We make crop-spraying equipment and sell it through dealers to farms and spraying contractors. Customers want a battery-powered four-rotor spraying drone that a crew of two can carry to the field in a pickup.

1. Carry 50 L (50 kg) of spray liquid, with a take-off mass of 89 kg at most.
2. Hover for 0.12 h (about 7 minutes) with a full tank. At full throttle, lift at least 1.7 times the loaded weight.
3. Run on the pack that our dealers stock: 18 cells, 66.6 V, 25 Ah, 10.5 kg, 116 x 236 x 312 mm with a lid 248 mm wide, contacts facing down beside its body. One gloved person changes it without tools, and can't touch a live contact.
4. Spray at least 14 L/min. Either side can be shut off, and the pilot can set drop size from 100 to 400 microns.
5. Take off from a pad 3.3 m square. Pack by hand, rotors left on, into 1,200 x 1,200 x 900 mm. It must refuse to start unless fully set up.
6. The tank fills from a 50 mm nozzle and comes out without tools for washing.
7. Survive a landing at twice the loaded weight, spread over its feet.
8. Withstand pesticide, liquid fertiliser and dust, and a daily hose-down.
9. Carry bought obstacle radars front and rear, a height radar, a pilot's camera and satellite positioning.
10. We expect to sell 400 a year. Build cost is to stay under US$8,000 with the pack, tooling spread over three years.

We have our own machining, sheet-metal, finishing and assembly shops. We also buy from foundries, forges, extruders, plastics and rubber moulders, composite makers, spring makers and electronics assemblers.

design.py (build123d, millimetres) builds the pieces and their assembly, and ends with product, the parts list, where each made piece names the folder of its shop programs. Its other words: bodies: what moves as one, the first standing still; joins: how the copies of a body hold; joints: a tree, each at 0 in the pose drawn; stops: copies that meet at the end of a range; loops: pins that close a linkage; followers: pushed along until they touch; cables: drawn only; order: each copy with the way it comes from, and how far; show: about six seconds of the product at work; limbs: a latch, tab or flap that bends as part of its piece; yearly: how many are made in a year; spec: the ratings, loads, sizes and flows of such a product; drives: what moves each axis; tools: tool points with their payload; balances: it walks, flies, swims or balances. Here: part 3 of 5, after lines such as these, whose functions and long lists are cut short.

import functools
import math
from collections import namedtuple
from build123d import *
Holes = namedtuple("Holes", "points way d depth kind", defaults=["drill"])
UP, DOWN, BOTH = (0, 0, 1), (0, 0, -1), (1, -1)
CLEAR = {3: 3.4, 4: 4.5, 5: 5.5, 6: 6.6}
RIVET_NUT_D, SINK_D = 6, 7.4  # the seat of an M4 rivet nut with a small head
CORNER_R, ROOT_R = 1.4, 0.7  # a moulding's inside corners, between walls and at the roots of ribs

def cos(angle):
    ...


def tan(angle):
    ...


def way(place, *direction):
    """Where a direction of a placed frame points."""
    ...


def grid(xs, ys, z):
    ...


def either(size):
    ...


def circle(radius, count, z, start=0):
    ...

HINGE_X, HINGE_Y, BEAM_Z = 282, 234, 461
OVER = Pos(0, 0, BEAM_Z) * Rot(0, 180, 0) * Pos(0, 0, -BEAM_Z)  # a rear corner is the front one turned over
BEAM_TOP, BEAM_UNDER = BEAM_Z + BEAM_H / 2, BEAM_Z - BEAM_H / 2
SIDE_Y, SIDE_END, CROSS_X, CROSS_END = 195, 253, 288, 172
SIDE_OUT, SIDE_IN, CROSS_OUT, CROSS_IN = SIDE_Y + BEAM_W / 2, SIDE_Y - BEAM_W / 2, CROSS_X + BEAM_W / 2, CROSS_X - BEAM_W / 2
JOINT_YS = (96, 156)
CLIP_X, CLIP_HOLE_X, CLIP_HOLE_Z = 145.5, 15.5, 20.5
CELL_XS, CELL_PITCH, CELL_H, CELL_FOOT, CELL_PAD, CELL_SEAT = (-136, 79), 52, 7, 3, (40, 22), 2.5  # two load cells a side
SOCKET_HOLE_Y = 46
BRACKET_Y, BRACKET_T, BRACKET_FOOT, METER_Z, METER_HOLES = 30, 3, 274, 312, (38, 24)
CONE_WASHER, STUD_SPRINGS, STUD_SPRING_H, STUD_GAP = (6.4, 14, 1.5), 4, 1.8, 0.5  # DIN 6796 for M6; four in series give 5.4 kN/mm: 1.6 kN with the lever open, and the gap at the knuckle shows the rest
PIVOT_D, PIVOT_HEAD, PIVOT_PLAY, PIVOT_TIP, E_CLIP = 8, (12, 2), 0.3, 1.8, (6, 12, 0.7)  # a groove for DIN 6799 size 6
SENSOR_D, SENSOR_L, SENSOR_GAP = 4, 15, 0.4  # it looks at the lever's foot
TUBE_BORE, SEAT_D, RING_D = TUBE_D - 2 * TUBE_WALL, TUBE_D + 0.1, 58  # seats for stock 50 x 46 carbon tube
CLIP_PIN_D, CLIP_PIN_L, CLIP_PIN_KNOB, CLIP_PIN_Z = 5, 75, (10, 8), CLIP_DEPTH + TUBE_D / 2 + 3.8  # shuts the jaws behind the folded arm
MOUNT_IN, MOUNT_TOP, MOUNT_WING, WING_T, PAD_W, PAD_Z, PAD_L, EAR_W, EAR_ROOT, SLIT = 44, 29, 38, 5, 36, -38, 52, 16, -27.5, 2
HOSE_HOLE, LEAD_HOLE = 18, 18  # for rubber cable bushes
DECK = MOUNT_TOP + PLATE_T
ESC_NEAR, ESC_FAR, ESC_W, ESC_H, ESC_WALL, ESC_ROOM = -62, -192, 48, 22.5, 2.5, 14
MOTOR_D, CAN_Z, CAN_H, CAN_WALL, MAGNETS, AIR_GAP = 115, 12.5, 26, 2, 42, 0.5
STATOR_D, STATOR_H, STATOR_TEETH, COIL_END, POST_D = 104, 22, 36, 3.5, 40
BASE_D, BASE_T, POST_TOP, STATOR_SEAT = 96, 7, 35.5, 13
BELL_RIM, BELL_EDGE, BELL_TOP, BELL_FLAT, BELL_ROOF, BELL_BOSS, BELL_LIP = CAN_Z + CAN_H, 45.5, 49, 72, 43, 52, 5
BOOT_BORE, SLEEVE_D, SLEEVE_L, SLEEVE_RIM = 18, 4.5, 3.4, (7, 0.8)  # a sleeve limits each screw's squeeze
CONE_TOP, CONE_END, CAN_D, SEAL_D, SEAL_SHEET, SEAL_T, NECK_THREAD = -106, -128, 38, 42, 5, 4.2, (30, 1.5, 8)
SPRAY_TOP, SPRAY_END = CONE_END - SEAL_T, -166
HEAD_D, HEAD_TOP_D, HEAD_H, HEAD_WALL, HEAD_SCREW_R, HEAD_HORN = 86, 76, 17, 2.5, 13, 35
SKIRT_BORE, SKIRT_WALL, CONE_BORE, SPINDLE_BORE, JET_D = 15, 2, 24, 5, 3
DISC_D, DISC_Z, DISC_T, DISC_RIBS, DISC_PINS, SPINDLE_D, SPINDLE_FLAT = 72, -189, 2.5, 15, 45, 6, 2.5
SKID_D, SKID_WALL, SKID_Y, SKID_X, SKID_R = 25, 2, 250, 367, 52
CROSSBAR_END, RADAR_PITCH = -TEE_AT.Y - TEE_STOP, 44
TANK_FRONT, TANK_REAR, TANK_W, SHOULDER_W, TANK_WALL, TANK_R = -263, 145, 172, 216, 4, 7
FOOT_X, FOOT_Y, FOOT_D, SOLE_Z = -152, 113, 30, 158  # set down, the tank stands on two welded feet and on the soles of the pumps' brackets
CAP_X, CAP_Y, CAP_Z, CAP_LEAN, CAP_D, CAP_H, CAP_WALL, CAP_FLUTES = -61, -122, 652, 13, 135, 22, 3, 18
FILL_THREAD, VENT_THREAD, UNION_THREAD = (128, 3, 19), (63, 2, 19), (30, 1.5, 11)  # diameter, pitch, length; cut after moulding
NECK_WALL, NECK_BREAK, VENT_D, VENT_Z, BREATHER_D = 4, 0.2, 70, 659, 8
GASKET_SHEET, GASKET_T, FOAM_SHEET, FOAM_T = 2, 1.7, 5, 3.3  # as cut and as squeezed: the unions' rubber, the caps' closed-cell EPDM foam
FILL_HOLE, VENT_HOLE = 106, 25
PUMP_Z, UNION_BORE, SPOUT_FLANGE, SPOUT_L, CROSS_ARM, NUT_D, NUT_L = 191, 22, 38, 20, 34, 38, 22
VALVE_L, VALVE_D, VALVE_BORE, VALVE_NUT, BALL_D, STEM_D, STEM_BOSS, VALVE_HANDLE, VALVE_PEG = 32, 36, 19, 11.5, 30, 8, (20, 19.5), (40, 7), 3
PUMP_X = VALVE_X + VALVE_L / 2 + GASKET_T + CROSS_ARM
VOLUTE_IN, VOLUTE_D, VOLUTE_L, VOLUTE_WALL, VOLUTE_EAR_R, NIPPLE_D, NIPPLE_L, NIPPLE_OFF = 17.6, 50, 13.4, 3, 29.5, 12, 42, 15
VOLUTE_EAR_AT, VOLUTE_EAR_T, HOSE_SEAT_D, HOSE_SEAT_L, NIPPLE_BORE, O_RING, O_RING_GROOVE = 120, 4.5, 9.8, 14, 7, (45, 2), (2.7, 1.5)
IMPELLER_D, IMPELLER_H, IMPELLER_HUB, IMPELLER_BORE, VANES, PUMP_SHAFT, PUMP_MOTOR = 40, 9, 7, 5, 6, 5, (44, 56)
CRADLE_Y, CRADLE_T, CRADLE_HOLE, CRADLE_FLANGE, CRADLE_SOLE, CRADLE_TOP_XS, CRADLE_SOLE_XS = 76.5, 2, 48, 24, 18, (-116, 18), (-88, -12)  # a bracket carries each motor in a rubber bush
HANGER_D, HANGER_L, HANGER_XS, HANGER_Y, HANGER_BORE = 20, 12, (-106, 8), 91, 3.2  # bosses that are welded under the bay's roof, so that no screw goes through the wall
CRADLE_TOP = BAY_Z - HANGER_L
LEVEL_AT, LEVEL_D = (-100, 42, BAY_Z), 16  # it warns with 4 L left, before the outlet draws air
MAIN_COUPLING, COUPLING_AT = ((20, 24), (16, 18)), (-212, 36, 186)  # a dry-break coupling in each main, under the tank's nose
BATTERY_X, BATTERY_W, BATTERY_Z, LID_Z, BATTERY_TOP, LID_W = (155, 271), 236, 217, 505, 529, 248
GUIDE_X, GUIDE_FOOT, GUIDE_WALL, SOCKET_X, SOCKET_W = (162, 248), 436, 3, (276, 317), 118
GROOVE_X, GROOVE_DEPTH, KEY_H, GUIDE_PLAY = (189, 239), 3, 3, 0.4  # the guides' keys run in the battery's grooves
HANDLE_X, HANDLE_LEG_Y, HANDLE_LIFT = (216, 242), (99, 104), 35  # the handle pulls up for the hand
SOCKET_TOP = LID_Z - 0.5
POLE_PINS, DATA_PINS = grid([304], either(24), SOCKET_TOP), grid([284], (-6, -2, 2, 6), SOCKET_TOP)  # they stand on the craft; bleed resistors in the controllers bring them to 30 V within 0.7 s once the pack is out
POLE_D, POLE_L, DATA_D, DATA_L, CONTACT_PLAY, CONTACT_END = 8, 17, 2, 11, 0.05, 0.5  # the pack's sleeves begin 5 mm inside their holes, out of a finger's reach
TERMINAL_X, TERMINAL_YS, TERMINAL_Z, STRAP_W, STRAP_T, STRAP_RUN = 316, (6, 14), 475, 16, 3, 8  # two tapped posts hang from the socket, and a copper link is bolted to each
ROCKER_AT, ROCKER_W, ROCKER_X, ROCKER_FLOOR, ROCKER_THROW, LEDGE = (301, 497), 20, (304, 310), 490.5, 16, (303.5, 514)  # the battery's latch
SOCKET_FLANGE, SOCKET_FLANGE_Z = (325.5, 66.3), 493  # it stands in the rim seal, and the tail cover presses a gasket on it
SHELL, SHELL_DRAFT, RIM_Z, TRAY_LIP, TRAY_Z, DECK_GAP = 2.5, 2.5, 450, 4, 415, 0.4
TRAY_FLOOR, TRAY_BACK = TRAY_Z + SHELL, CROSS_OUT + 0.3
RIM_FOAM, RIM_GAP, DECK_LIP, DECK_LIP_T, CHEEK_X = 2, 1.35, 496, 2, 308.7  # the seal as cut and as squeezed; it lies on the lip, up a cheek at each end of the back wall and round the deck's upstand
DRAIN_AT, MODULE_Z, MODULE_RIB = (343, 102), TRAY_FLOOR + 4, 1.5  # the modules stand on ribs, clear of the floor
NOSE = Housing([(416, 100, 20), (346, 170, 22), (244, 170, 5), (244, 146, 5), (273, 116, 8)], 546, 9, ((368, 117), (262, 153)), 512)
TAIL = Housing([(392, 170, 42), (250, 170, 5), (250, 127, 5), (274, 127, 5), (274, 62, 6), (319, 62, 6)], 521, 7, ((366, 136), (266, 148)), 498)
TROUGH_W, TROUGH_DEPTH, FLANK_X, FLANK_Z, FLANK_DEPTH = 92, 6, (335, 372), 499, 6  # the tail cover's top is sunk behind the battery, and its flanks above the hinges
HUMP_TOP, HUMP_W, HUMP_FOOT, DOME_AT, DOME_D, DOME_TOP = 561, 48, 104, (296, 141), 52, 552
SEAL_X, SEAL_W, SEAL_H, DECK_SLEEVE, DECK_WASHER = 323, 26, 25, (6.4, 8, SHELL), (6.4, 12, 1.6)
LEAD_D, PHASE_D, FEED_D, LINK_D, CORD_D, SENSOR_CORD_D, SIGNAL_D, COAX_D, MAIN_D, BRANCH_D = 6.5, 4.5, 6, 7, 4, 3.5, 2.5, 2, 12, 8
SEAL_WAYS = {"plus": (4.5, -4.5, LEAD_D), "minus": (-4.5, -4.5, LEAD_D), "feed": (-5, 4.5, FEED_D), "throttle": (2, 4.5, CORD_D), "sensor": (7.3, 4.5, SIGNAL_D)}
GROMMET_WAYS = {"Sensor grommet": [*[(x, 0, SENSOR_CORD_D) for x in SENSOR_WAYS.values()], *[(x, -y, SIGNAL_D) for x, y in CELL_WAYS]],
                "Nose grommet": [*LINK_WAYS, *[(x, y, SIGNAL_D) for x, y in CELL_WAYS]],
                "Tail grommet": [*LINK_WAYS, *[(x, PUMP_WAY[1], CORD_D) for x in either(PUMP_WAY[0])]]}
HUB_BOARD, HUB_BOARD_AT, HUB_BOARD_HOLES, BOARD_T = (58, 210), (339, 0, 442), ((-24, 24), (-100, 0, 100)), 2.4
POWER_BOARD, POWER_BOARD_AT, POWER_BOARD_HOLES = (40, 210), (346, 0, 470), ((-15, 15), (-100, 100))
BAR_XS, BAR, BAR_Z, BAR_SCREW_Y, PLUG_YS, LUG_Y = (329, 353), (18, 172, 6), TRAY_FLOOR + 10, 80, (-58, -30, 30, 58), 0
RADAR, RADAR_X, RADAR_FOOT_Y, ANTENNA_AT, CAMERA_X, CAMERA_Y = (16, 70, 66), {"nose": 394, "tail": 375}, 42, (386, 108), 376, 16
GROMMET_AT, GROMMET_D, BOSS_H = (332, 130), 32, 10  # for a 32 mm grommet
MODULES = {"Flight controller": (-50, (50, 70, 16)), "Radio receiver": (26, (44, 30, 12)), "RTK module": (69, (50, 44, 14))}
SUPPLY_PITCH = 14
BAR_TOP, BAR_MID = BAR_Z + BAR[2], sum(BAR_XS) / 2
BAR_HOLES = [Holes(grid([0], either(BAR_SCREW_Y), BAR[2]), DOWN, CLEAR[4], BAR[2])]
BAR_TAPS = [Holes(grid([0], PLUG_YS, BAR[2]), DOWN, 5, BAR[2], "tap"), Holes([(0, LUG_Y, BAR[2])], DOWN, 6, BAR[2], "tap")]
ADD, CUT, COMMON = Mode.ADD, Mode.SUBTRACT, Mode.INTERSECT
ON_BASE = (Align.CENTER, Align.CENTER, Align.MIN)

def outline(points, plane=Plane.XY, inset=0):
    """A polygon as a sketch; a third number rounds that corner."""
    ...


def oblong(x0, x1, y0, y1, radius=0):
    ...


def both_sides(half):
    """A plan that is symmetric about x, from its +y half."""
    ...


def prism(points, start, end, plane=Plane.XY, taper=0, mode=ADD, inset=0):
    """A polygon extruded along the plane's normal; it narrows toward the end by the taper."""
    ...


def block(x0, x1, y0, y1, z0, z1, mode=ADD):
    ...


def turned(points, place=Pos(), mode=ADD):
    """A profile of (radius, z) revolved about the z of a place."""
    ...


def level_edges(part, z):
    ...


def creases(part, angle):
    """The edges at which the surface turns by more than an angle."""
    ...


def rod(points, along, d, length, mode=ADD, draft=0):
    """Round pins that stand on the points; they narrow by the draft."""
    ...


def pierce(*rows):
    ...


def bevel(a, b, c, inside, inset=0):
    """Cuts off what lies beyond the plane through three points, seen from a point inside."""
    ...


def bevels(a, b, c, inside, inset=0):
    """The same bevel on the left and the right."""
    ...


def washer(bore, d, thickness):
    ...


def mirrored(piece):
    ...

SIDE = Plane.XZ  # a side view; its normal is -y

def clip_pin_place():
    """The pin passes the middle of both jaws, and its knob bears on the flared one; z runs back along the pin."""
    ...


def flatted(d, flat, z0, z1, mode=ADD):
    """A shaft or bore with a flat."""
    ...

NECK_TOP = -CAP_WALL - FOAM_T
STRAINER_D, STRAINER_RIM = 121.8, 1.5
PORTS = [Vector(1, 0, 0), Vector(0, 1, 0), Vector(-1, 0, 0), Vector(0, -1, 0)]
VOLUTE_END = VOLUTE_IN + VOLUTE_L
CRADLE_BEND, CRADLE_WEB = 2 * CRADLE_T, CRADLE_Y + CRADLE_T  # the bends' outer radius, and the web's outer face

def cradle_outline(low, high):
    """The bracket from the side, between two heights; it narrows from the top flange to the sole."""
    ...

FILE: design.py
def make_right_pump_bracket():
    """The flange is screwed under two bosses, and the sole turns in under the pump."""
    inner, flange, sole = CRADLE_BEND - CRADLE_T, CRADLE_Y + CRADLE_FLANGE, CRADLE_WEB - CRADLE_SOLE
    with BuildPart() as part:
        prism([(sole, SOLE_Z), (CRADLE_WEB, SOLE_Z, CRADLE_BEND), (CRADLE_WEB, CRADLE_TOP - CRADLE_T, inner), (flange, CRADLE_TOP - CRADLE_T), (flange, CRADLE_TOP),
               (CRADLE_Y, CRADLE_TOP, CRADLE_BEND), (CRADLE_Y, SOLE_Z + CRADLE_T, inner), (sole, SOLE_Z + CRADLE_T)], *CRADLE_TOP_XS, Plane.YZ)
        prism(cradle_outline(SOLE_Z - 5, CRADLE_TOP + 5), 0, -TANK_W, SIDE, mode=COMMON)
        fillet([edge for edge in part.edges().filter_by(Axis.Z) if abs(edge.center().Y - CRADLE_Y) > 2 * CRADLE_BEND], 4)
        rod([(PUMP_X, CRADLE_Y, PUMP_Z)], (0, 1, 0), CRADLE_HOLE, CRADLE_T, CUT)
        rod(grid(HANGER_XS, [HANGER_Y], CRADLE_TOP), DOWN, CLEAR[4], CRADLE_T, CUT)
    return part.part


def make_left_pump_bracket():
    return mirrored(make_right_pump_bracket())


# ---- Housings
def housing_plan(housing, inset, least):
    """The rim's outline, moved in; its corners keep their centres, down to a least radius."""
    points, moved = [Vector(p[:2]) for p in both_sides(housing.plan)], []
    for k, corner in enumerate(both_sides(housing.plan)):
        into, out = (points[k] - points[k - 1]).normalized(), (points[(k + 1) % len(points)] - points[k]).normalized()
        inward = Vector(0, 0, 1).cross(into + out) / (1 + into.dot(out))
        at = points[k] + inward * inset
        moved.append((at.X, at.Y, max(corner[2] - inset * math.copysign(1, into.cross(out).Z), least)))
    return moved


def drafted(housing, z0, inset0, z1, inset1, mode=ADD, least=1):
    loft([outline(housing_plan(housing, inset, least), Plane.XY.offset(z)) for z, inset in ((z0, inset0), (z1, inset1))], ruled=True, mode=mode)


def pillars(housing, z):
    return [(x, j * y, z) for x, y in housing.pillars for j in BOTH]

def lean_in(z):
    return (z - RIM_Z) * tan(SHELL_DRAFT)


def round_off(room, rim, angle=30):
    """Rounds the edges of the room under a cover, above its rim."""
    fillet([edge for edge in creases(room, angle) if edge.center().Z > rim + 0.1], CORNER_R)


@functools.cache
def cover_body(name, inset=0):
    """A cover's outside; with an inset, the room under it."""
    housing = HOUSINGS[name]
    top, middle = housing.top - inset, (340, 0, 480)
    with BuildPart() as part:
        drafted(housing, RIM_Z, inset, top, inset + lean_in(top), least=CORNER_R + 0.2 if inset else 1)
        nose, side = housing.plan[0][0] - lean_in(housing.top), housing.plan[1][1] - lean_in(housing.top)
        bevel((nose + 1, 0, housing.top - housing.edge), (nose - housing.edge, 0, housing.top), (nose - housing.edge, 50, housing.top), middle, inset)
        bevels((300, side + 0.5, housing.top - housing.edge), (350, side + 0.5, housing.top - housing.edge), (350, side - housing.edge, housing.top), middle, inset)
        if name == "nose":
            bevels((412, 96, 536), (334, 170, 494), (330, 156, housing.top), middle, inset)
            if inset:
                round_off(part, RIM_Z)
            with BuildPart() as hump:  # it lies over the modules, and its back runs on from the cover's
                rear, foot, crest = housing.plan[-1][0] + inset, housing.top - 12, HUMP_TOP - inset
                prism([(rear + lean_in(foot), foot), (nose - inset - 1, foot), (nose - inset - 6, crest, 9 - inset), (rear + lean_in(crest), crest, 4 - inset)], -HUMP_FOOT, HUMP_FOOT, SIDE)
                bevels((300, HUMP_W, HUMP_TOP), (350, HUMP_W, HUMP_TOP), (350, HUMP_FOOT - 6, housing.top), (340, 0, 540), inset)
                bevels((300, HUMP_FOOT - 6, housing.top), (350, HUMP_FOOT - 6, housing.top), (350, HUMP_FOOT - 5, foot), (340, 0, 540), inset)
                block(0, 500, -200, 200, 0, foot + 0.5, CUT)
                if inset:
                    round_off(hump, foot + 0.5)
            for j in BOTH:  # domes over the satellite antennas
                r = DOME_D / 2 - inset
                turned([(0, BEAM_TOP), (r + 1, BEAM_TOP), (r - 1, DOME_TOP - inset, 7 - inset), (0, DOME_TOP - inset)], Pos(DOME_AT[0], j * DOME_AT[1]))
        else:
            prism([(j * (TROUGH_W - 3 * down + 0.16 * inset), top - down) for j, down in ((-1, -1), (1, -1), (1, TROUGH_DEPTH), (-1, TROUGH_DEPTH))], 200, 400, Plane.YZ, mode=CUT)
            for j in BOTH:
                wall, above = side - FLANK_DEPTH, (300, j * 190, housing.top)
                with BuildPart(mode=CUT) as flank:
                    block(200, 420, j * 140, j * 200, BEAM_Z, housing.top + 10)
                    bevel((300, j * wall, housing.top), (350, j * wall, housing.top), (350, j * (wall + 1), FLANK_Z), above, -inset)
                    bevel((300, j * wall, FLANK_Z + 4), (350, j * wall, FLANK_Z + 4), (350, j * (wall + 8), FLANK_Z), above, -inset)
                    bevel((FLANK_X[0], j * wall, FLANK_Z + 4), (FLANK_X[1] - 12, j * wall, housing.top), (FLANK_X[1], j * side, housing.top), above, -inset)
                    if not inset:
                        fillet(flank.edges().sort_by_distance((300, j * wall, FLANK_Z + 4))[0], CORNER_R)
            if inset:
                round_off(part, RIM_Z)
    return part.part


def cover(name):
    housing = HOUSINGS[name]
    with BuildPart() as part:
        add(cover_body(name))
        add(cover_body(name, SHELL), mode=CUT)
        with BuildPart():
            rod(pillars(housing, housing.pillar_z), UP, 7.4, housing.top - housing.pillar_z - 1, draft=-0.6)
        rod(pillars(housing, housing.pillar_z), UP, 3, housing.top - housing.pillar_z - SHELL - 1, CUT, 0.3)
        prism(COVER_STEP, -200, 200, SIDE, mode=CUT)
        prism(SEAL_NOTCH, -200, 200, SIDE, mode=CUT)
        if name == "tail":  # the wall round the battery's socket ends on the gasket
            prism(oblong(SOCKET_X[0] - 6, SOCKET_FLANGE[0] + 1.5, *either(-SOCKET_FLANGE[1] - 1.1)), RIM_Z - 1, SOCKET_FLANGE_Z + FOAM_T, taper=1, mode=CUT)
    return part.part


HOUSINGS = {"nose": NOSE, "tail": TAIL}
COVER_STEP = [(200, 400), (CROSS_OUT + 2.2, 400), (CROSS_OUT + 0.6, BEAM_TOP + DECK_GAP), (200, BEAM_TOP + DECK_GAP)]
SEAL_NOTCH = [(SEAL_X - SEAL_W / 2 - 0.3, RIM_Z - 1), (SEAL_X + SEAL_W / 2 + 0.3, RIM_Z - 1), (SEAL_X + SEAL_W / 2, RIM_Z + TRAY_LIP + SEAL_H), (SEAL_X - SEAL_W / 2, RIM_Z + TRAY_LIP + SEAL_H)]


def make_nose_cover():
    return cover("nose")


def make_tail_cover():
    return cover("tail")


TRAY_TOP, TRAY_IN = RIM_Z + TRAY_LIP, SHELL + RIM_GAP
DECK_TOP, SILL_Z, SILL_Y = BEAM_TOP + SHELL, BEAM_TOP - RIM_GAP, TAIL.plan[-1][1] + TRAY_IN + lean_in(BEAM_TOP)
CHEEK_Y = TAIL.plan[0][1] - TRAY_IN - lean_in(DECK_LIP) - DECK_LIP_T - 1


def back_x(z):
    """The tray's back wall leans away from the cross beam."""
    return TRAY_BACK + (BEAM_TOP - z) * tan(1)


def land(housing, z0, z1, inset=0, mode=ADD):
    """The face that carries the rim seal; it leans as the cover does."""
    drafted(housing, z0, TRAY_IN + inset + lean_in(z0), z1, TRAY_IN + inset + lean_in(z1), mode)


@functools.cache
def tray_body(name, inset=0):
    """A tray's outside; with an inset, the room in it and over its lip."""
    plain = HOUSINGS[name]._replace(plan=[*HOUSINGS[name].plan[:-3 if name == "nose" else 1], (244, 170, 8)])
    with BuildPart() as part:
        floor, top = TRAY_Z + inset, TRAY_TOP if inset else RIM_Z
        drafted(plain, floor, TRAY_IN + inset - lean_in(floor), top, TRAY_IN + inset - lean_in(top))
        if inset:
            block(200, 500, -200, 200, TRAY_TOP, DECK_LIP)
        else:
            land(plain, RIM_Z, BEAM_TOP)
        bevel(*[(back_x(z) + inset, y, z) for y, z in ((0, 400), (0, 500), (50, 500))], (350, 0, 440))
        bevel((back_x(436), 0, 436), (back_x(436), 50, 436), (TRAY_BACK + 6.2, 0, TRAY_Z), (350, 0, 440), inset)  # clears the leg mounts
        if inset:
            fillet([edge for edge in creases(part, 60) if edge.center().Z < RIM_Z], CORNER_R)
    return part.part


def tray_bosses(name):
    """Where the bosses stand, how high, and the screw that each takes."""
    feet = (grid([RADAR_X[name]], either(RADAR_FOOT_Y), TRAY_FLOOR), BOSS_H, 2.9)
    if name == "nose":
        return [feet, (board_holes(HUB_BOARD_AT, HUB_BOARD_HOLES, TRAY_FLOOR), HUB_BOARD_AT[2] - TRAY_FLOOR, 2.9)]
    return [feet, (board_holes(POWER_BOARD_AT, POWER_BOARD_HOLES, TRAY_FLOOR), BOSS_H, 2.9), (grid(BAR_XS, either(BAR_SCREW_Y), TRAY_FLOOR), BAR_Z - TRAY_FLOOR, 3.5)]


def board_holes(at, holes, z):
    return grid([at[0] + x for x in holes[0]], [at[1] + y for y in holes[1]], z)


def pillar_feet(name):
    return [(x, y, TRAY_Z if x > CROSS_OUT else BEAM_TOP) for x, y, _ in pillars(HOUSINGS[name], 0)]


def pillar_cores(name, mode=ADD):
    for x, y, z in pillar_feet(name):
        high = HOUSINGS[name].pillar_z - SHELL - z
        rod([(x, y, z)], UP, 8.4 + 2 * high * tan(1), high, mode, 1)


def drains(z):
    return grid(DRAIN_AT[:1], either(DRAIN_AT[1]), z)


def deck_screws(z):
    return grid([CROSS_X], [j * y for j in BOTH for y in JOINT_YS], z)


def tray_openings(name):
    floor = [Holes(grid([GROMMET_AT[0]], either(GROMMET_AT[1])[:1 + (name == "nose")], TRAY_Z), UP, GROMMET_D, SHELL), Holes(drains(TRAY_Z), UP, BREATHER_D, SHELL)]
    if name == "nose":
        floor += [Holes(grid([ANTENNA_AT[0]], either(ANTENNA_AT[1]), TRAY_Z), UP, 6.5, SHELL), Holes(grid([CAMERA_X], either(CAMERA_Y), TRAY_Z), UP, CLEAR[3], SHELL),
                  Holes([(CAMERA_X, 0, TRAY_Z)], UP, 8, SHELL)]
    return [*floor, Holes(deck_screws(BEAM_TOP), UP, DECK_SLEEVE[1] + 0.1, SHELL), Holes(pillars(HOUSINGS[name], HOUSINGS[name].pillar_z), DOWN, 4, SHELL)]


def tray(name):
    housing = HOUSINGS[name]
    with BuildPart() as part:
        add(tray_body(name))
        with BuildPart():  # the deck lies on the cross beam, with an upstand round it
            land(housing, BEAM_TOP, DECK_LIP)
            inner = TRAY_IN + lean_in(DECK_LIP) + DECK_LIP_T
            with BuildPart(mode=CUT) as well:
                drafted(housing, DECK_TOP, inner + 0.1, DECK_LIP, inner, least=CORNER_R + 0.2)
                fillet(level_edges(well, DECK_TOP), CORNER_R)
            rod(deck_screws(DECK_TOP), UP, DECK_WASHER[1] + 0.4, DECK_LIP - DECK_TOP, CUT, -1)  # flat seats for the washers
        with BuildPart(mode=CUT):
            add(tray_body(name, SHELL))
            for j in BOTH:
                prism(oblong(200, CHEEK_X, j * CHEEK_Y, j * 210), TRAY_FLOOR, DECK_LIP, taper=0.6, mode=CUT)
        if name == "tail":
            block(200, SOCKET_FLANGE[0], *either(SILL_Y), SILL_Z, BEAM_TOP, CUT)
        else:
            for y, (long, wide, _) in MODULES.values():
                for dy in (-wide / 3, 0, wide / 3):
                    prism(oblong(HUB_BOARD_AT[0] - long / 2 + 3, HUB_BOARD_AT[0] + long / 2 - 3, y + dy - MODULE_RIB / 2, y + dy + MODULE_RIB / 2), TRAY_FLOOR, MODULE_Z, taper=1)
        under_deck = {part.edges().sort_by_distance((TRAY_BACK, y, BEAM_TOP))[0] for y in either(JOINT_YS[0])}
        fillet(under_deck, SHELL / 2)  # it clears the cross beam's round corner
        for x, y, z in pillar_feet(name):
            high = housing.pillar_z - z
            rod([(x, y, z + 1)], UP, 12.6 + 2 * high * tan(1), high - 1, draft=1)
        pillar_cores(name, CUT)
        for points, high, screw in tray_bosses(name):
            rod([(x, y, z + high) for x, y, z in points], DOWN, 2.2 * screw, high, draft=-0.6)
            rod([(x, y, z + high) for x, y, z in points], DOWN, 0.8 * screw + 0.1, min(high, 24), CUT, 0.55)
        floor = part.faces().sort_by_distance((*DRAIN_AT, TRAY_FLOOR))[0]
        fillet([edge for root in floor.inner_wires() for edge in root.edges()], ROOT_R)
        pierce(*tray_openings(name))
    return part.part


def make_nose_tray():
    return tray("nose")


def make_tail_tray():
    return tray("tail")


def rim_seal(name):
    """Foam tape at its free thickness, in the middle of the gap between tray and cover."""
    housing, edge, squeeze = HOUSINGS[name], BEAM_TOP + DECK_GAP, (RIM_FOAM - RIM_GAP) / 2
    with BuildPart() as part:
        land(housing, RIM_Z, DECK_LIP, squeeze - RIM_FOAM)
        land(housing, RIM_Z, DECK_LIP, squeeze, CUT)
        prism([(200, RIM_Z), (back_x(RIM_Z), RIM_Z), (back_x(edge), edge), (200, edge)], -200, 200, SIDE, mode=CUT)
        block(CHEEK_X - 0.9, 500, -200, 200, TRAY_TOP, DECK_LIP, CUT)
        if name == "tail":  # it passes under the socket, on the sill
            block(200, SOCKET_FLANGE[0], *either(SILL_Y + RIM_FOAM), RIM_Z, edge, CUT)
            block(TRAY_BACK + SHELL, SOCKET_FLANGE[0], *either(SILL_Y + RIM_FOAM), edge, DECK_LIP, CUT)
            block(TRAY_BACK, TRAY_BACK + SHELL, *either(SILL_Y), SILL_Z, SILL_Z + RIM_FOAM)
    return part.part


def make_nose_seal():
    return rim_seal("nose")


def make_tail_seal():
    return rim_seal("tail")


SOCKET_GASKET = both_sides([(SOCKET_FLANGE[0], SOCKET_FLANGE[1], 4), (SOCKET_X[0], SOCKET_FLANGE[1], 1), (SOCKET_X[0], SOCKET_W / 2, 1), (SOCKET_X[1], SOCKET_W / 2, 6)])


def make_socket_gasket():
    with BuildPart() as part:
        prism(SOCKET_GASKET, 0, FOAM_SHEET)
    return part.part


def board(size, holes):
    with BuildPart() as part:
        prism(oblong(-size[0] / 2, size[0] / 2, -size[1] / 2, size[1] / 2, 3), 0, BOARD_T)
        rod(grid(*holes, 0), UP, 3.2, BOARD_T, CUT)
    return part.part


def make_hub_board():
    return board(HUB_BOARD, HUB_BOARD_HOLES)


def make_power_board():
    with BuildPart() as part:
        add(board(POWER_BOARD, POWER_BOARD_HOLES))
        rod(grid(either(SUPPLY_PITCH / 2), [0], 0), UP, 4.3, BOARD_T, CUT)  # the supply leads are soldered in
    return part.part


def make_busbar():
    with BuildPart() as part:
        prism(oblong(-BAR[0] / 2, BAR[0] / 2, -BAR[1] / 2, BAR[1] / 2, 3), 0, BAR[2])
        pierce(*BAR_HOLES, *BAR_TAPS)
    return part.part


POLES = (-1, 1)  # plus on the left, minus on the right
STRAP_HIGH, STRAP_BEND, STRAP_FACE = TERMINAL_Z - BAR_TOP, 2 * STRAP_T, TERMINAL_YS[1] + STRAP_T


def strap_reach(pole):
    return TERMINAL_X - BAR_XS[pole > 0]


def strap_outline(pole, low):
    """A link from the side, from a height under its foot: up from the busbar, forward, and up to the post."""
    half, x, under, over, top = STRAP_W / 2, strap_reach(pole), STRAP_RUN, STRAP_RUN + STRAP_W, STRAP_HIGH + STRAP_W / 2
    return [(-half, low, 3), (half, low, 3), (half, over, 8), (x + half, over, 3), (x + half, top, 3), (x - half, top, 3), (x - half, under, 8), (-half, under, 1.5)]


def strap(pole):
    """From the busbar's top, at its screw."""
    section = [(-STRAP_W / 2, 0), (STRAP_FACE, 0, STRAP_BEND), (STRAP_FACE, 60), (TERMINAL_YS[1], 60), (TERMINAL_YS[1], STRAP_T, STRAP_BEND - STRAP_T), (-STRAP_W / 2, STRAP_T)]
    with BuildPart() as part:
        prism([(pole * y, *rest) for y, *rest in section], -60, 60, Plane.YZ)
        prism(strap_outline(pole, -5), -30, 30, SIDE, mode=COMMON)
        fillet(part.edges().filter_by(Axis.Z).group_by(Axis((0, 0, 0), (0, pole, 0)))[0], 3)
        rod([(0, 0, 0)], UP, CLEAR[6], STRAP_T, CUT)
        rod([(strap_reach(pole), pole * TERMINAL_YS[1], STRAP_HIGH)], (0, pole, 0), CLEAR[6], STRAP_T, CUT)
    return part.part


def make_plus_link():
    return strap(-1)


def make_minus_link():
    return strap(1)


# ---- Bought parts
HEADS = {"ISO4762": {3: (5.5, 3, 2.5), 4: (7, 4, 3), 5: (8.5, 5, 4), 6: (10, 6, 5)}, "TAPPING": {2.9: (5.5, 2.4, 1.8), 3.5: (6.6, 2.9, 2.2), 4.2: (8, 3.5, 2.6)},
         "ISO7380": {3: (5.7, 1.65, 2), 4: (7.6, 2.2, 2.5), 5: (9.5, 2.75, 3), 6: (10.5, 3.3, 4), 8: (14, 4.4, 5)}}  # across, high, key
LARGE_WASHER = (6.4, 18, 1.6)  # for M6: bore, across, thick
SCREWS = {"Beam screw": "ISO7380 M4x8", "Clip screw": "ISO7380 M4x12", "Guide screw": "ISO7380 M4x10", "Cell screw": "ISO7380 M4x10", "Bracket screw": "ISO7380 M4x10",
          "Meter screw": "ISO7380 M3x6", "Clamp screw": "ISO7380 M4x10", "Gear screw": "ISO4762 M6x20", "Leg screw": "ISO7380 M4x12", "Crossbar screw": "ISO7380 M4x40",
          "Height radar screw": "ISO7380 M4x40", "Deck screw": "ISO7380 M6x16", "Socket screw": "ISO4762 M4x16", "Cover screw": "TAPPING 3.5x13", "Radar screw": "TAPPING 2.9x9.5",
          "Hub board screw": "TAPPING 2.9x9.5", "Power board screw": "ISO7380 M3x6", "Busbar screw": "TAPPING 3.5x13", "Plug screw": "ISO7380 M5x8", "Lug screw": "ISO7380 M6x12",
          "Camera screw": "ISO7380 M3x8", "Pump screw": "ISO4762 M3x10", "Pin screw": "ISO7380 M6x12", "Collar screw": "ISO7380 M5x12", "Stud screw": "ISO4762 M6x30",
          "Pinch screw": "ISO4762 M4x16", "Motor screw": "ISO4762 M4x14", "Band screw": "ISO7380 M3x8", "Case screw": "ISO4762 M3x20", "Shaft screw": "ISO7380 M6x12",
          "Hub screw": "ISO7380 M4x40", "Blade bolt": "ISO7380 M8x30", "Boot screw": "ISO7380 M3x10", "Head screw": "ISO7380 M3x8",
          "Disc screw": "ISO7380 M3x8", "Impeller screw": "ISO7380 M3x8", "Band pinch screw": "ISO4762 M3x16", "Boss screw": "TAPPING 4.2x13", "Terminal screw": "ISO7380 M6x12"}
# Screws at the pumps and atomizers, in the housings and through the carbon tube are stainless A4. All others are class 10.9 in black zinc flake.
STAINLESS = ("Head screw", "Disc screw", "Impeller screw", "Pump screw", "Boss screw", "Boot screw", "Collar screw", "Cover screw", "Radar screw", "Camera screw", "Hub board screw",
             "Power board screw", "Busbar screw", "Plug screw", "Lug screw", "Terminal screw")


@functools.cache
def standard_screw(name):
    standard, size = name.split()
    d, length = map(float, size.lstrip("M").split("x"))
    across, high, key = HEADS[standard][d]
    crown = {"ISO4762": [(across / 2, high * 0.9), (across * 0.45, high)], "TAPPING": [(across / 2, high * 0.57), (across * 0.33, high)],
             "ISO7380": [(across / 2, high * 0.15), (across * 0.45, high * 0.42), (key * 0.6, high)]}[standard]
    tip = (0.1 * d, 0.8 * d) if standard == "TAPPING" else (0.38 * d, 0.12 * d)
    with BuildPart() as part:
        turned([(0, -length), (tip[0], -length), (d / 2, tip[1] - length), (d / 2, 0), (across / 2, 0), *crown, (0, high)])
        with BuildSketch(Plane.XY.offset(high)):
            RegularPolygon(key / 2, 4 if standard == "TAPPING" else 6, major_radius=False)
        extrude(amount=-high * 0.55, mode=CUT)
    return part.part


def seated(piece, *rows):
    """Copies of a fastener; each row is a place, the seats of the heads in it, and the way the fasteners go in."""
    return [place * Plane(p, z_dir=-Vector(along)).location * piece for place, points, along in rows for p in points]


def screws(name, *rows):
    return seated(standard_screw(SCREWS[name]), *rows)


RIVET_NUT_TAP = Holes([(0, 0, -2.8)], DOWN, 4, 5.5, "tap")


@functools.cache
def make_rivet_nut(top_z=0):
    """Its head lies flush, so that the screw clamps on it, or just under a round tube's face; drawn without the bulge behind the wall"""
    r, (_, _, top), end = RIVET_NUT_D / 2, RIVET_NUT_TAP.points[0], RIVET_NUT_TAP.points[0][2] - RIVET_NUT_TAP.depth
    with BuildPart() as part:
        turned([(CLEAR[4] / 2, top_z), (SINK_D / 2 + top_z, top_z), (r, r - SINK_D / 2), (r, end), (2, end), (2, top), (CLEAR[4] / 2, top)])
    return part.part


def make_boot_sleeve():
    r, (rim, thick) = SLEEVE_D / 2, SLEEVE_RIM
    with BuildPart() as part:
        turned([(1.6, -SLEEVE_L), (r, -SLEEVE_L), (r, 0), (rim / 2, 0), (rim / 2, thick), (1.6, thick)])
    return part.part


def make_lock_nut():
    with BuildPart() as part:
        with BuildSketch():
            RegularPolygon(3.5, 6, major_radius=False)
        extrude(amount=3.2)
        turned([(0, 3.2), (3.3, 3.2), (2.8, 5), (0, 5)])
        rod([(0, 0, 0)], UP, 4, 5, CUT)
    return part.part


def make_e_clip():
    """It is open toward x."""
    with BuildPart() as part:
        add(washer(*E_CLIP))
        block(0, E_CLIP[1], *either(2.65), 0, E_CLIP[2], CUT)
    return part.part


def make_stud_spring():
    """As squeezed; its inner edge points down."""
    (bore, d, thick), high, land = CONE_WASHER, STUD_SPRING_H / 2, 0.6
    with BuildPart() as part:
        turned([(bore / 2, -high), (bore / 2 + land, -high), (d / 2, high - thick), (d / 2, high), (d / 2 - land, high), (bore / 2, thick - high)])
    return part.part


def make_dowel(d, length):
    with BuildPart() as part:
        Cylinder(d / 2, length, align=ON_BASE)
        chamfer(part.edges().filter_by(GeomType.CIRCLE), d / 10)
    return part.part


def make_clip_pin():
    """Its detent ball and lanyard are left out"""
    r, (knob, high) = CLIP_PIN_D / 2, CLIP_PIN_KNOB
    with BuildPart() as part:
        turned([(0, -CLIP_PIN_L), (r - 1, -CLIP_PIN_L), (r, 2 - CLIP_PIN_L), (r, 0), (knob / 2, 0), (knob / 2, 1), (r + 0.5, high / 2), (knob / 2, high - 1.5), (knob / 2, high), (0, high)])
    return part.part


def make_stator():
    r = STATOR_D / 2
    with BuildPart() as part:
        with BuildSketch(Plane.XY.offset(STATOR_SEAT)):
            Circle(r)
            with PolarLocations(r - 1, STATOR_TEETH):
                Rectangle(4, 2.4, mode=CUT)
            Circle(POST_D / 2, mode=CUT)
            with PolarLocations(28.5, 6):
                SlotOverall(18, 7, rotation=90, mode=CUT)
        extrude(amount=STATOR_H)
        with BuildSketch(Plane.XY.offset(STATOR_SEAT - COIL_END)):
            with PolarLocations(r - 9.5, STATOR_TEETH, 180 / STATOR_TEETH):
                Rectangle(12, 5.6)
        extrude(amount=STATOR_H + 2 * COIL_END)
    return part.part


def make_magnet_ring():
    inner = MOTOR_D / 2 - CAN_WALL
    with BuildPart() as part:
        turned(oblong(inner, MOTOR_D / 2, CAN_Z, CAN_Z + CAN_H))
        with BuildSketch(Plane.XY.offset(STATOR_SEAT)):
            with PolarLocations((STATOR_D / 2 + AIR_GAP + inner + 0.5) / 2, MAGNETS):
                Rectangle(inner + 0.5 - STATOR_D / 2 - AIR_GAP, 6.6)
        extrude(amount=CAN_H - BELL_LIP - 0.8)
    return part.part


def make_controller_board():
    """Potted: six banks of transistors and a bleed resistor against the case's roof, capacitors on the supply side."""
    with BuildPart() as part:
        block(ESC_FAR + 12, ESC_NEAR - 12, -20.5, 20.5, DECK + 9, DECK + 10.6)
        with Locations(*grid(range(ESC_FAR + 20, ESC_FAR + 85, 12), (-13, 0, 13), DECK + 10.6)):
            Box(10, 11, ESC_ROOM - 10.6, align=ON_BASE)
        rod([(ESC_FAR + 14, y, DECK + 5.1) for y in (-15, -5, 5, 15)], (1, 0, 0), 8, 24)
        block(ESC_NEAR - 34, ESC_NEAR - 22, -6, 6, DECK + 7.5, DECK + 9)
        block(ESC_NEAR - 42, ESC_NEAR - 30, -10, 10, DECK + 10.6, DECK + ESC_ROOM)  # the bleed resistor
    return part.part


def make_arm_light():
    with BuildPart() as part:
        turned([(0, -8), (TUBE_BORE / 2 - 0.05, -8), (TUBE_BORE / 2 - 0.05, 0), (26, 0), (26, 9), (23, 11), (18, 23, 8), (0, 26)])
        prism(oblong(1, 13, -9, 9, 4), 12, 44, Plane((0, 0, 0), x_dir=UP, z_dir=(1, 0, 0)))  # a second lamp looks down
    return part.part


def make_arm_sensor():
    with BuildPart() as part:
        Cylinder(SENSOR_D / 2, SENSOR_L, align=ON_BASE)
    return part.part


SPRAY_TAPS = Holes(circle(HEAD_SCREW_R, 3, SPRAY_END), UP, 3, 7, "tap")


def make_spray_motor():
    """The hose is pushed into its fitting first; then cone and stalk are screwed down over the loose hose and lead."""
    with BuildPart() as part:
        turned([(4.2, SPRAY_END), (CAN_D / 2, SPRAY_END), (CAN_D / 2, SPRAY_TOP), (NECK_THREAD[0] / 2, SPRAY_TOP), (NECK_THREAD[0] / 2, SPRAY_TOP - 9), (5.5, SPRAY_TOP - 9), (5.5, SPRAY_TOP + 2),
                (BRANCH_D / 2, SPRAY_TOP + 2), (BRANCH_D / 2, SPRAY_TOP - 8), (SPINDLE_BORE / 2, SPRAY_TOP - 8), (SPINDLE_BORE / 2, SPRAY_TOP - 11), (8.3, SPRAY_TOP - 11), (8.3, SPRAY_END + 4), (4.2, SPRAY_END + 4)])
        pierce(SPRAY_TAPS)
    return part.part


DISC_TAP = Holes([(0, 0, DISC_Z + DISC_T)], UP, 3, 7, "tap")


def make_spray_rotor():
    """The liquid runs down the hollow shaft and leaves by four jets."""
    with BuildPart() as part:
        rod([(0, 0, SPRAY_END + 4.1)], UP, 16.3, SPRAY_TOP - SPRAY_END - 15.2)
        rod([(0, 0, DISC_Z + DISC_T + 7.5)], UP, SPINDLE_BORE + 3.3, SPRAY_END - DISC_Z)
        flatted(SPINDLE_D, SPINDLE_FLAT, DISC_Z + DISC_T, DISC_Z + DISC_T + 7.5)
        pierce(DISC_TAP)
        rod([(0, 0, SPRAY_TOP)], DOWN, SPINDLE_BORE, SPRAY_TOP - DISC_Z - 11, CUT)
        for port in PORTS:
            rod([port + Vector(0, 0, DISC_Z + 12.8)], port, JET_D, 5, CUT)
    return part.part


PUMP_TAPS = Holes(circle(VOLUTE_EAR_R, 3, VOLUTE_END, VOLUTE_EAR_AT), UP, 3, 6, "tap")


def make_pump_motor():
    (d, length), (wide, deep), ring = PUMP_MOTOR, O_RING_GROOVE, sum(O_RING) / 2
    with BuildPart() as part:
        turned([(2.6, VOLUTE_END), (VOLUTE_D / 2 + 2, VOLUTE_END), (VOLUTE_D / 2 + 2, VOLUTE_END + 6), (d / 2, VOLUTE_END + 6), (d / 2, VOLUTE_END + length, 4), (0, VOLUTE_END + length),
                (0, VOLUTE_END + length - 6), (10.2, VOLUTE_END + length - 6), (10.2, VOLUTE_END + 10), (2.6, VOLUTE_END + 10)])
        with BuildSketch(Plane.XY.offset(VOLUTE_END)):
            with PolarLocations(VOLUTE_EAR_R - 3, 3, VOLUTE_EAR_AT):
                SlotCenterToCenter(6, 8)
        extrude(amount=6)
        turned(oblong(ring - wide / 2, ring + wide / 2, VOLUTE_END, VOLUTE_END + deep), mode=CUT)
        pierce(PUMP_TAPS)
    return part.part


def make_o_ring():
    with BuildPart() as part:
        Torus(sum(O_RING) / 2, O_RING[1] / 2)
    return part.part


def make_hose_end():
    """The end of a 12 x 8 hose, stretched over the pump's outlet, with its clamp."""
    with BuildPart() as part:
        rod([(0, 0, 0)], DOWN, 13, HOSE_SEAT_L)
        rod([(0, 0, -4)], DOWN, 14.2, 6)
        rod([(0, 0, 0)], DOWN, HOSE_SEAT_D - 0.9, HOSE_SEAT_L, CUT)
    return part.part


IMPELLER_Z = VOLUTE_END - 1
IMPELLER_TAP = Holes([(0, 0, IMPELLER_Z - IMPELLER_BORE)], UP, 3, 7.5, "tap")


def make_pump_rotor():
    with BuildPart() as part:
        rod([(0, 0, VOLUTE_END + 10.1)], UP, 20.1, PUMP_MOTOR[1] - 16.2)
        rod([(0, 0, IMPELLER_Z + 0.5)], UP, PUMP_SHAFT + 0.1, 12)
        flatted(PUMP_SHAFT, 2, IMPELLER_Z - IMPELLER_BORE, IMPELLER_Z + 0.5)
        pierce(IMPELLER_TAP)
    return part.part


def make_strainer():
    top, r = NECK_TOP, FILL_HOLE / 2 - 9
    with BuildPart() as part:
        rim, seat = STRAINER_D / 2, FILL_THREAD[0] / 2 - NECK_WALL - 0.15
        turned([(r - 1, top), (rim, top), (rim, top - STRAINER_RIM), (seat, top - STRAINER_RIM), (seat, top - 5), (r, top - 5), (r - 6, top - 90), (0, top - 90), (0, top - 89), (r - 7, top - 89)])
        with BuildSketch(Plane.XY.offset(top - 90)):
            with HexLocations(4, 6, 6):
                Circle(2.6)
        extrude(amount=1, mode=CUT)
    return part.part


def make_filter():
    with BuildPart() as part:
        nose, collar, end = UNION_BORE / 2 - 0.05, UNION_BORE / 2 + 0.3, 2 * CROSS_ARM
        turned([(8.6, -1.5), (nose, -1.5), (nose, 2), (9.2, 2), (9.2, end - 2), (collar, end - 2), (collar, end), (8.6, end)])
        rod([(0, -12, z) for z in range(CROSS_ARM - 12, CROSS_ARM + 13, 8)], (0, 1, 0), 6, 24, CUT)
    return part.part


def make_valve_body():
    """x along the flow, the stem down. Its two swivel nuts are drawn as tightened, in one with it"""
    half, peg = VALVE_L / 2, (STEM_D + VALVE_PEG) / 2
    with BuildPart() as part:
        rod([(-half, 0, 0)], (1, 0, 0), VALVE_D, VALVE_L)
        for i in BOTH:
            rod([(i * (half - 4), 0, 0)], (i, 0, 0), NUT_D, VALVE_NUT + 4)
            rod([(i * half, 0, 0)], (i, 0, 0), UNION_THREAD[0], VALVE_NUT, CUT)
        rod([(0, 0, 0)], DOWN, *STEM_BOSS)
        rod([(peg, -peg, -STEM_BOSS[1])], DOWN, VALVE_PEG, 4)  # stops the handle, open and shut
        rod([(-half, 0, 0)], (1, 0, 0), VALVE_BORE, VALVE_L, CUT)
        Sphere(BALL_D / 2 + 0.04, mode=CUT)
        rod([(0, 0, 0)], DOWN, STEM_D + 0.08, STEM_BOSS[1], CUT)
    return part.part


def make_valve_ball():
    (length, thick), top = VALVE_HANDLE, -STEM_BOSS[1] - 0.5
    with BuildPart() as part:
        Sphere(BALL_D / 2)
        rod([(0, 0, 0)], DOWN, STEM_D, -top)
        prism(oblong(-length / 2, length / 2, -STEM_D / 2, STEM_D / 2, 3), top, top - thick)
        rod([(-BALL_D, 0, 0)], (1, 0, 0), VALVE_BORE, 2 * BALL_D, CUT)
    return part.part


def make_pump_bush():
    """z from the bracket's inner face."""
    bore, r = PUMP_MOTOR[0] / 2 - 0.15, CRADLE_HOLE / 2 + 0.1
    with BuildPart() as part:
        turned([(bore, -2), (r + 2, -2), (r + 2, 0), (r, 0), (r, CRADLE_T), (r + 2, CRADLE_T), (r + 2, CRADLE_T + 2), (bore, CRADLE_T + 2)])
    return part.part


def make_main_coupling():
    """Socket and plug, latched. Each has a valve that shuts as they part; these are left out"""
    (socket_d, socket_l), (plug_d, plug_l) = MAIN_COUPLING
    with BuildPart() as part:
        rod([(0, 0, 0)], UP, socket_d, socket_l)
        rod([(0, 0, 0)], DOWN, plug_d, plug_l)
        chamfer(part.edges().filter_by(GeomType.CIRCLE).group_by(SortBy.RADIUS)[-1], 1)
        Hole(MAIN_D / 2)
    return part.part


def make_level_sensor():
    """Its rubber bush is squeezed in the hole, and a barb holds it behind the wall."""
    r, behind = LEVEL_D / 2 + 0.5, -TANK_WALL - 0.5
    with BuildPart() as part:
        turned([(0, 9), (8, 9), (12, 3), (12, 0), (r, 0), (r, behind), (r + 0.8, behind), (r - 1, -7), (5, -8), (5, -22, 3), (0, -22)])
    return part.part


def duckbill(wall):
    """A rubber valve that is pushed into a wall from above."""
    r = BREATHER_D / 2 + 0.2
    with BuildPart() as part:
        turned([(2.7, 1), (r + 2, 1), (r + 2, 0), (r, 0), (r, -wall), (r + 0.6, -wall), (r - 0.4, -wall - 2), (1.2, -15), (0, -15), (0, -14), (0.4, -14), (2.7, -wall - 2)])
    return part.part


def make_breather():
    """Lets in the air for 16 L/min, and keeps the liquid in."""
    return duckbill(CAP_WALL)


def make_tray_drain():
    """Lets out what gets past the seals, and shuts against spray from below."""
    return duckbill(SHELL)

def make_battery():
    (x0, x1), half = BATTERY_X, BATTERY_W / 2
    with BuildPart() as part:
        prism(oblong(x0, x1, -half, half, 7), BATTERY_Z, LID_Z)
        fillet(part.edges().group_by(Axis.Z)[0], 4)
        with BuildPart(mode=CUT):  # the seam of its foot
            for inset, mode in ((-1, ADD), (0.6, CUT)):
                prism(oblong(x0, x1, -half, half, 7), BATTERY_Z + 8, BATTERY_Z + 9, mode=mode, inset=inset)
        prism([(180, BATTERY_Z - 1), (244, BATTERY_Z - 1), (237, BATTERY_Z + 5), (187, BATTERY_Z + 5)], -half, half, SIDE, mode=CUT)
        for j in BOTH:
            (a, b), floor = GROOVE_X, j * (half - GROOVE_DEPTH)
            prism([(a, j * half), (b, j * half), (b - 1, floor), (a + 1, floor)], BATTERY_Z, LID_Z, mode=CUT)
            block(HANDLE_X[0] - 0.3, HANDLE_X[1] + 0.3, j * (HANDLE_LEG_Y[0] - 3.3), j * (HANDLE_LEG_Y[1] + 3.3), LID_Z - HANDLE_LIFT - 5, LID_Z, CUT)
    return part.part


def make_battery_lid():
    """Its tongue has sunk sleeves for two poles and four data pins, and a ledge for the latch."""
    with BuildPart() as part:
        prism(oblong(BATTERY_X[0], BATTERY_X[1], -LID_W / 2, LID_W / 2, 8), LID_Z, BATTERY_TOP - 2)
        fillet(part.edges().group_by(Axis.Z)[-1], 5)
        prism(oblong(BATTERY_X[1] - 20, SOCKET_X[1] - 3, -56, 56, 12), LID_Z, BATTERY_TOP - 5)
        prism(oblong(252, 280, -26, 26, 4), LID_Z, BATTERY_TOP - 1)
        prism(oblong(255, 277, -22, 22, 2), BATTERY_TOP - 2, BATTERY_TOP, mode=CUT)  # switch and charge lamps
        rod(POLE_PINS, UP, POLE_D + CONTACT_PLAY, POLE_L + CONTACT_END, CUT)
        rod(DATA_PINS, UP, DATA_D + CONTACT_PLAY, DATA_L + CONTACT_END, CUT)
        for x, z in ((LEDGE[0], LID_Z), (LEDGE[0] - 16, LEDGE[1])):
            block(x, SOCKET_X[1], *either(ROCKER_W / 2 + 1), z, BATTERY_TOP, CUT)
        for j in BOTH:
            block(HANDLE_X[0] - 0.2, HANDLE_X[1] + 0.2, j * (HANDLE_LEG_Y[0] - 0.2), j * (HANDLE_LEG_Y[1] + 0.2), LID_Z, BATTERY_TOP, CUT)
    return part.part


def make_battery_handle():
    top, foot, (inner, outer) = BATTERY_TOP - 2, LID_Z - HANDLE_LIFT, HANDLE_LEG_Y
    with BuildPart() as part:
        prism([(-116, top), (-106, top + 6, 6), (106, top + 6, 6), (116, top), (96, top), (92, top + 2), (-92, top + 2), (-96, top)], *HANDLE_X, Plane.YZ)
        for j in BOTH:
            block(*HANDLE_X, j * inner, j * outer, foot, top)
            block(*HANDLE_X, j * (inner - 3), j * (outer + 3), foot - 4, foot)
    return part.part


TERMINAL_TAPS = [Holes([(TERMINAL_X, pole * TERMINAL_YS[1], TERMINAL_Z)], (0, -pole, 0), 6, TERMINAL_YS[1] - TERMINAL_YS[0], "tap") for pole in POLES]


def make_battery_socket():
    (x, z), top = ROCKER_AT, SOCKET_TOP
    stop = x + (ROCKER_X[1] - x) / cos(ROCKER_THROW) + (top - z) * tan(ROCKER_THROW)
    with BuildPart() as part:
        prism(oblong(*SOCKET_X, -SOCKET_W / 2, SOCKET_W / 2, 6), BEAM_TOP, top)
        prism(oblong(SOCKET_X[0], SOCKET_FLANGE[0], *either(SOCKET_FLANGE[1]), 1), BEAM_TOP, SOCKET_FLANGE_Z)
        for pole in POLES:
            block(TERMINAL_X - STRAP_W / 2, TERMINAL_X + STRAP_W / 2, *[pole * y for y in TERMINAL_YS], TERMINAL_Z - STRAP_W / 2, BEAM_TOP)
        pierce(*TERMINAL_TAPS)
        rod(POLE_PINS, UP, POLE_D, POLE_L)
        chamfer(part.edges().group_by(Axis.Z)[-1], 1)
        rod(DATA_PINS, UP, DATA_D, DATA_L)
        block(x - 9, stop, *either(ROCKER_W / 2 + 0.2), ROCKER_FLOOR, top, CUT)
        rod([(x, -ROCKER_W / 2 - 4.2, z)], (0, 1, 0), 4.1, ROCKER_W + 8.4, CUT)
        rod(grid([CROSS_X], either(SOCKET_HOLE_Y), BEAM_TOP), UP, CLEAR[4], 20, CUT)
        rod(grid([CROSS_X], either(SOCKET_HOLE_Y), BEAM_TOP + 7), UP, 8, 20, CUT)
    return part.part


def make_battery_latch():
    """The socket's sprung rocker. It clicks over the ledge when the pack is home; its pivot lies under the barb, so that a jolt does not open it."""
    (x, z), (front, back), barb, top = ROCKER_AT, ROCKER_X, (LEDGE[0] - 4, LEDGE[1] + 0.3), BATTERY_TOP + 1
    with BuildPart() as part:
        prism([(x - 7, ROCKER_FLOOR), (x - 4.5, ROCKER_FLOOR), (x - 3, z - 3), (back, z - 3), (back, top, 1.5), (front + 1, top, 1.5), (front + 1, barb[1] + 11), (barb[0], barb[1] + 1.5), barb,
               (front, barb[1]), (front, z + 3), (x - 7, z + 3)], -ROCKER_W / 2, ROCKER_W / 2, SIDE)
        rod([(x, -ROCKER_W / 2 - 4, z)], (0, 1, 0), 4, ROCKER_W + 8)
    return part.part


def make_load_cell():
    """Its platform stands in a seat of the tank's shoulder."""
    with BuildPart() as part:
        x, y = CELL_PAD[0] / 2, CELL_PAD[1] / 2
        prism(oblong(*either(CELL_PITCH / 2 + 6), -y, y, 3), 0, CELL_FOOT)
        prism(oblong(-x, x, -y, y, 3), CELL_FOOT, CELL_H + CELL_SEAT)
        chamfer(part.edges().group_by(Axis.Z)[-1], 0.8)
        rod(grid(either(CELL_PITCH / 2), [0], 0), UP, CLEAR[4], CELL_FOOT, CUT)
    return part.part


METER_PORT_Y, METER_PORT_X, METER_PORT_Z, SPLITTER_H = 14, 14, 37, 24


def make_flow_meter():
    """In the bracket's frame; it hangs on the front of it."""
    with BuildPart() as part:
        prism(oblong(-32, 32, METER_Z - 28, METER_Z + 28, 6), 0, -27)
        prism(oblong(-43, 43, METER_Z - 29, METER_Z + 29, 5), 0, -3)
        for k in BOTH:
            ports = [(x, METER_Z + k * METER_PORT_Z, -METER_PORT_X) for x in either(METER_PORT_Y)]
            rod(ports, (0, -k, 0), 18, 10)
            rod(ports, (0, -k, 0), 12, 8, CUT)
        rod(grid(either(METER_HOLES[0]), [METER_Z + z for z in either(METER_HOLES[1])], 0), DOWN, CLEAR[3], 3, CUT)
    return part.part


def make_splitter():
    """A push-in Y that stands in an outlet of the flow meter; z is up."""
    with BuildPart() as part:
        rod([(0, 0, -8)], UP, 12, 14)
        prism([(-6, 6), (6, 6), (13, 14), (13, SPLITTER_H), (-13, SPLITTER_H), (-13, 14)], -6.5, 6.5, Plane.YZ)
    return part.part


def make_radar():
    thick, wide, high = RADAR
    with BuildPart() as part:
        prism(oblong(-wide / 2, wide / 2, 0, high, 5), -thick / 2, thick / 2, Plane.YZ)
        prism(oblong(-5, 5, -RADAR_FOOT_Y - 5, RADAR_FOOT_Y + 5, 3), 0, 2.5)
        rod(grid([0], either(RADAR_FOOT_Y), 0), UP, 3.2, 2.5, CUT)
    return part.part


HEIGHT_TAPS = Holes(grid([0], either(RADAR_PITCH / 2), -SKID_D / 2), DOWN, 4, 12, "tap")


def make_height_radar():
    with BuildPart() as part:
        prism(oblong(-35, 35, -35, 35, 8), -12, -30)
        block(-17, 17, -30, 30, -12, -4)
        rod([(0, -40, 0)], (0, 1, 0), SKID_D, 80, CUT)
        pierce(HEIGHT_TAPS._replace(points=grid([0], either(RADAR_PITCH / 2), -10), depth=14.5))
    return part.part


SADDLE_TOP = SKID_D / 2 + 5


def make_radar_saddle():
    with BuildPart() as part:
        prism(oblong(-15, 15, -30, 30, 4), 3, SADDLE_TOP)
        rod([(0, -40, 0)], (0, 1, 0), SKID_D, 80, CUT)
        rod(grid([0], either(RADAR_PITCH / 2), 0), UP, CLEAR[4], SADDLE_TOP, CUT)
    return part.part


CAMERA_TAPS = Holes(grid([0], either(CAMERA_Y), 0), DOWN, 3, 7, "tap")


def make_camera():
    with BuildPart() as part:
        prism(oblong(-12, 30, -21, 21, 5), 0, -28)
        rod([(30, 0, -15)], (1, 0, 0), 20, 6, draft=10)
        pierce(CAMERA_TAPS)
    return part.part


def module(x, y, z):
    with BuildPart() as part:
        prism(oblong(-x / 2, x / 2, -y / 2, y / 2, 3), 0, z)
        chamfer(part.edges().group_by(Axis.Z)[-1], 1.5)
    return part.part


def make_satellite_antenna():
    with BuildPart() as part:
        rod([(0, 0, 0)], DOWN, 34, 14)
    return part.part


def make_radio_antenna():
    with BuildPart() as part:
        turned([(0, 9), (3.17, 9), (3.17, 0), (7, 0), (7, -16), (10.5, -20), (10.5, -50), (7.5, -80), (4, -84), (4, -95, 3), (0, -95)])
    return part.part


def make_antenna_nut():
    with BuildPart() as part:
        with BuildSketch():
            RegularPolygon(4, 6, major_radius=False)
            Circle(3.17, mode=CUT)
        extrude(amount=2.5)
    return part.part


def make_motor_plug():
    """A keyed socket with two single-pole plugs in it; its tabs bolt across both busbars."""
    with BuildPart() as part:
        prism(oblong(-19, 19, -12, 12, 3), 0, 3)
        prism(oblong(-6.5, 6.5, -12, 12, 3), 3, 17)
        rod(grid(either((BAR_XS[1] - BAR_XS[0]) / 2), [0], 0), UP, 5.3, 3, CUT)
    return part.part


LEAD_PLUG, FEED_FUSE = (9.5, 40, LEAD_D), (13, 32, PHASE_D)


def in_line(d, length, lead):
    """A plug, fuse holder or valve in the run of a cable or hose."""
    with BuildPart() as part:
        Cylinder(d / 2, length)
        chamfer(part.edges().filter_by(GeomType.CIRCLE), (d - lead) / 4)
        Hole(lead / 2)
    return part.part


def make_spacer():
    high = POWER_BOARD_AT[2] - TRAY_FLOOR - BOSS_H
    with BuildPart() as part:
        with BuildSketch():
            RegularPolygon(2.75, 6, major_radius=False)
        extrude(amount=-high)
        rod([(0, 0, -high)], DOWN, 2.9, 8)
        rod([(0, 0, 0)], DOWN, 3, 7, CUT)
    return part.part


def make_cable_seal():
    """Sits on the tray's lip; the cover's notch comes down over its waist. z is outward. It is slit to each hole."""
    with BuildPart() as part:
        prism(oblong(-SEAL_W / 2, SEAL_W / 2, 0, SEAL_H), -4.2, 0)
        for z0, z1 in ((-7, -4.2), (0, 2.2)):
            prism(oblong(-SEAL_W / 2 - 1.5, SEAL_W / 2 + 1.5, 0, SEAL_H + 2.5, 1), z0, z1)
        for x, y, d in SEAL_WAYS.values():
            rod([(x, SEAL_H / 2 + y, -8)], UP, d, 12, CUT)
    return part.part


def make_grommet(name):
    r = GROMMET_D / 2 + 0.15
    with BuildPart() as part:
        turned([(0, -2), (r + 2, -2), (r + 2, 0), (r, 0), (r, SHELL), (r + 2, SHELL), (r + 2, SHELL + 2), (0, SHELL + 2)])
        for x, y, d in GROMMET_WAYS[name]:
            rod([(x, y, -2)], UP, d, SHELL + 4, CUT)
    return part.part


def make_lead_bush():
    """Its collar lies on the motor plate."""
    r, length = LEAD_HOLE / 2 + 0.15, DECK - TUBE_BORE / 2 + 1.5
    with BuildPart() as part:
        turned([(r - 1, 1), (r + 1.5, 1), (r + 1.5, 0), (r, 0), (r, -length), (r - 1, -length)])
    return part.part


def make_hose_bush():
    return washer(HOSE_HOLE - 2, HOSE_HOLE + 0.3, -PAD_Z - TUBE_BORE / 2 + 1.5)


def make_cable_clamp():
    """Hangs under the beam and carries the link cables and the rear hose."""
    with BuildPart() as part:
        prism(oblong(-16, 16, -35, 0, 8), -20, -8, Plane.YZ)
        prism(oblong(-14.5, 14.5, -33.5, -1.5, 6.5), -20, -8, Plane.YZ, mode=CUT)
        block(-10, 6, -6, 6, -1.5, 0)
        rod([(0, 0, 0)], DOWN, CLEAR[4], 1.5, CUT)
    return part.part


# ---- Places
HOME, TURN = Pos(), Rot(0, 0, 180)


def across(place):
    """The place of the mirrored piece on the right side."""
    flip = lambda v: (v.X, -v.Y, v.Z)
    return Plane(flip(place.position), x_dir=flip(way(place, 1, 0, 0)), z_dir=flip(way(place, *UP))).location


def facing(origin, x_dir, z_dir):
    return Plane(origin, x_dir=x_dir, z_dir=z_dir).location


SIDE_BEAMS = [Pos(0, -SIDE_Y, BEAM_Z), Pos(0, SIDE_Y, BEAM_Z) * Rot(180, 0, 0)]
CROSS_BEAMS = [end * Pos(-CROSS_X, 0, BEAM_Z) for end in (HOME, TURN)]
LEFT_CLIP = facing((-CLIP_X, -SIDE_OUT, BEAM_Z), (1, 0, 0), (0, -1, 0))
CLIPS = [LEFT_CLIP, OVER * LEFT_CLIP, OVER * across(LEFT_CLIP), across(LEFT_CLIP)]
GUIDES = [facing((0, j * SIDE_IN, BEAM_Z), (1, 0, 0), (0, -j, 0)) for j in (-1, 1)]
CELLS = [Pos(x, j * SIDE_Y, BEAM_TOP) for j in (-1, 1) for x in CELL_XS]
CABLE_CLAMPS = [Pos(x + CELL_PITCH / 2, SIDE_Y, BEAM_UNDER) for x in CELL_XS]
BRACKET = Plane.YZ.offset(-CROSS_IN).location
SPLITTERS = [Pos(-CROSS_IN - METER_PORT_X, y, METER_Z + METER_PORT_Z) * Rot(0, 0, 90) for y in either(-METER_PORT_Y)]  # one for the left atomizers, one for the right
CLIP_PINS = [turn * side(LEFT_CLIP * clip_pin_place()) for turn, side in ((HOME, Location), (OVER, Location), (OVER, across), (HOME, across))]
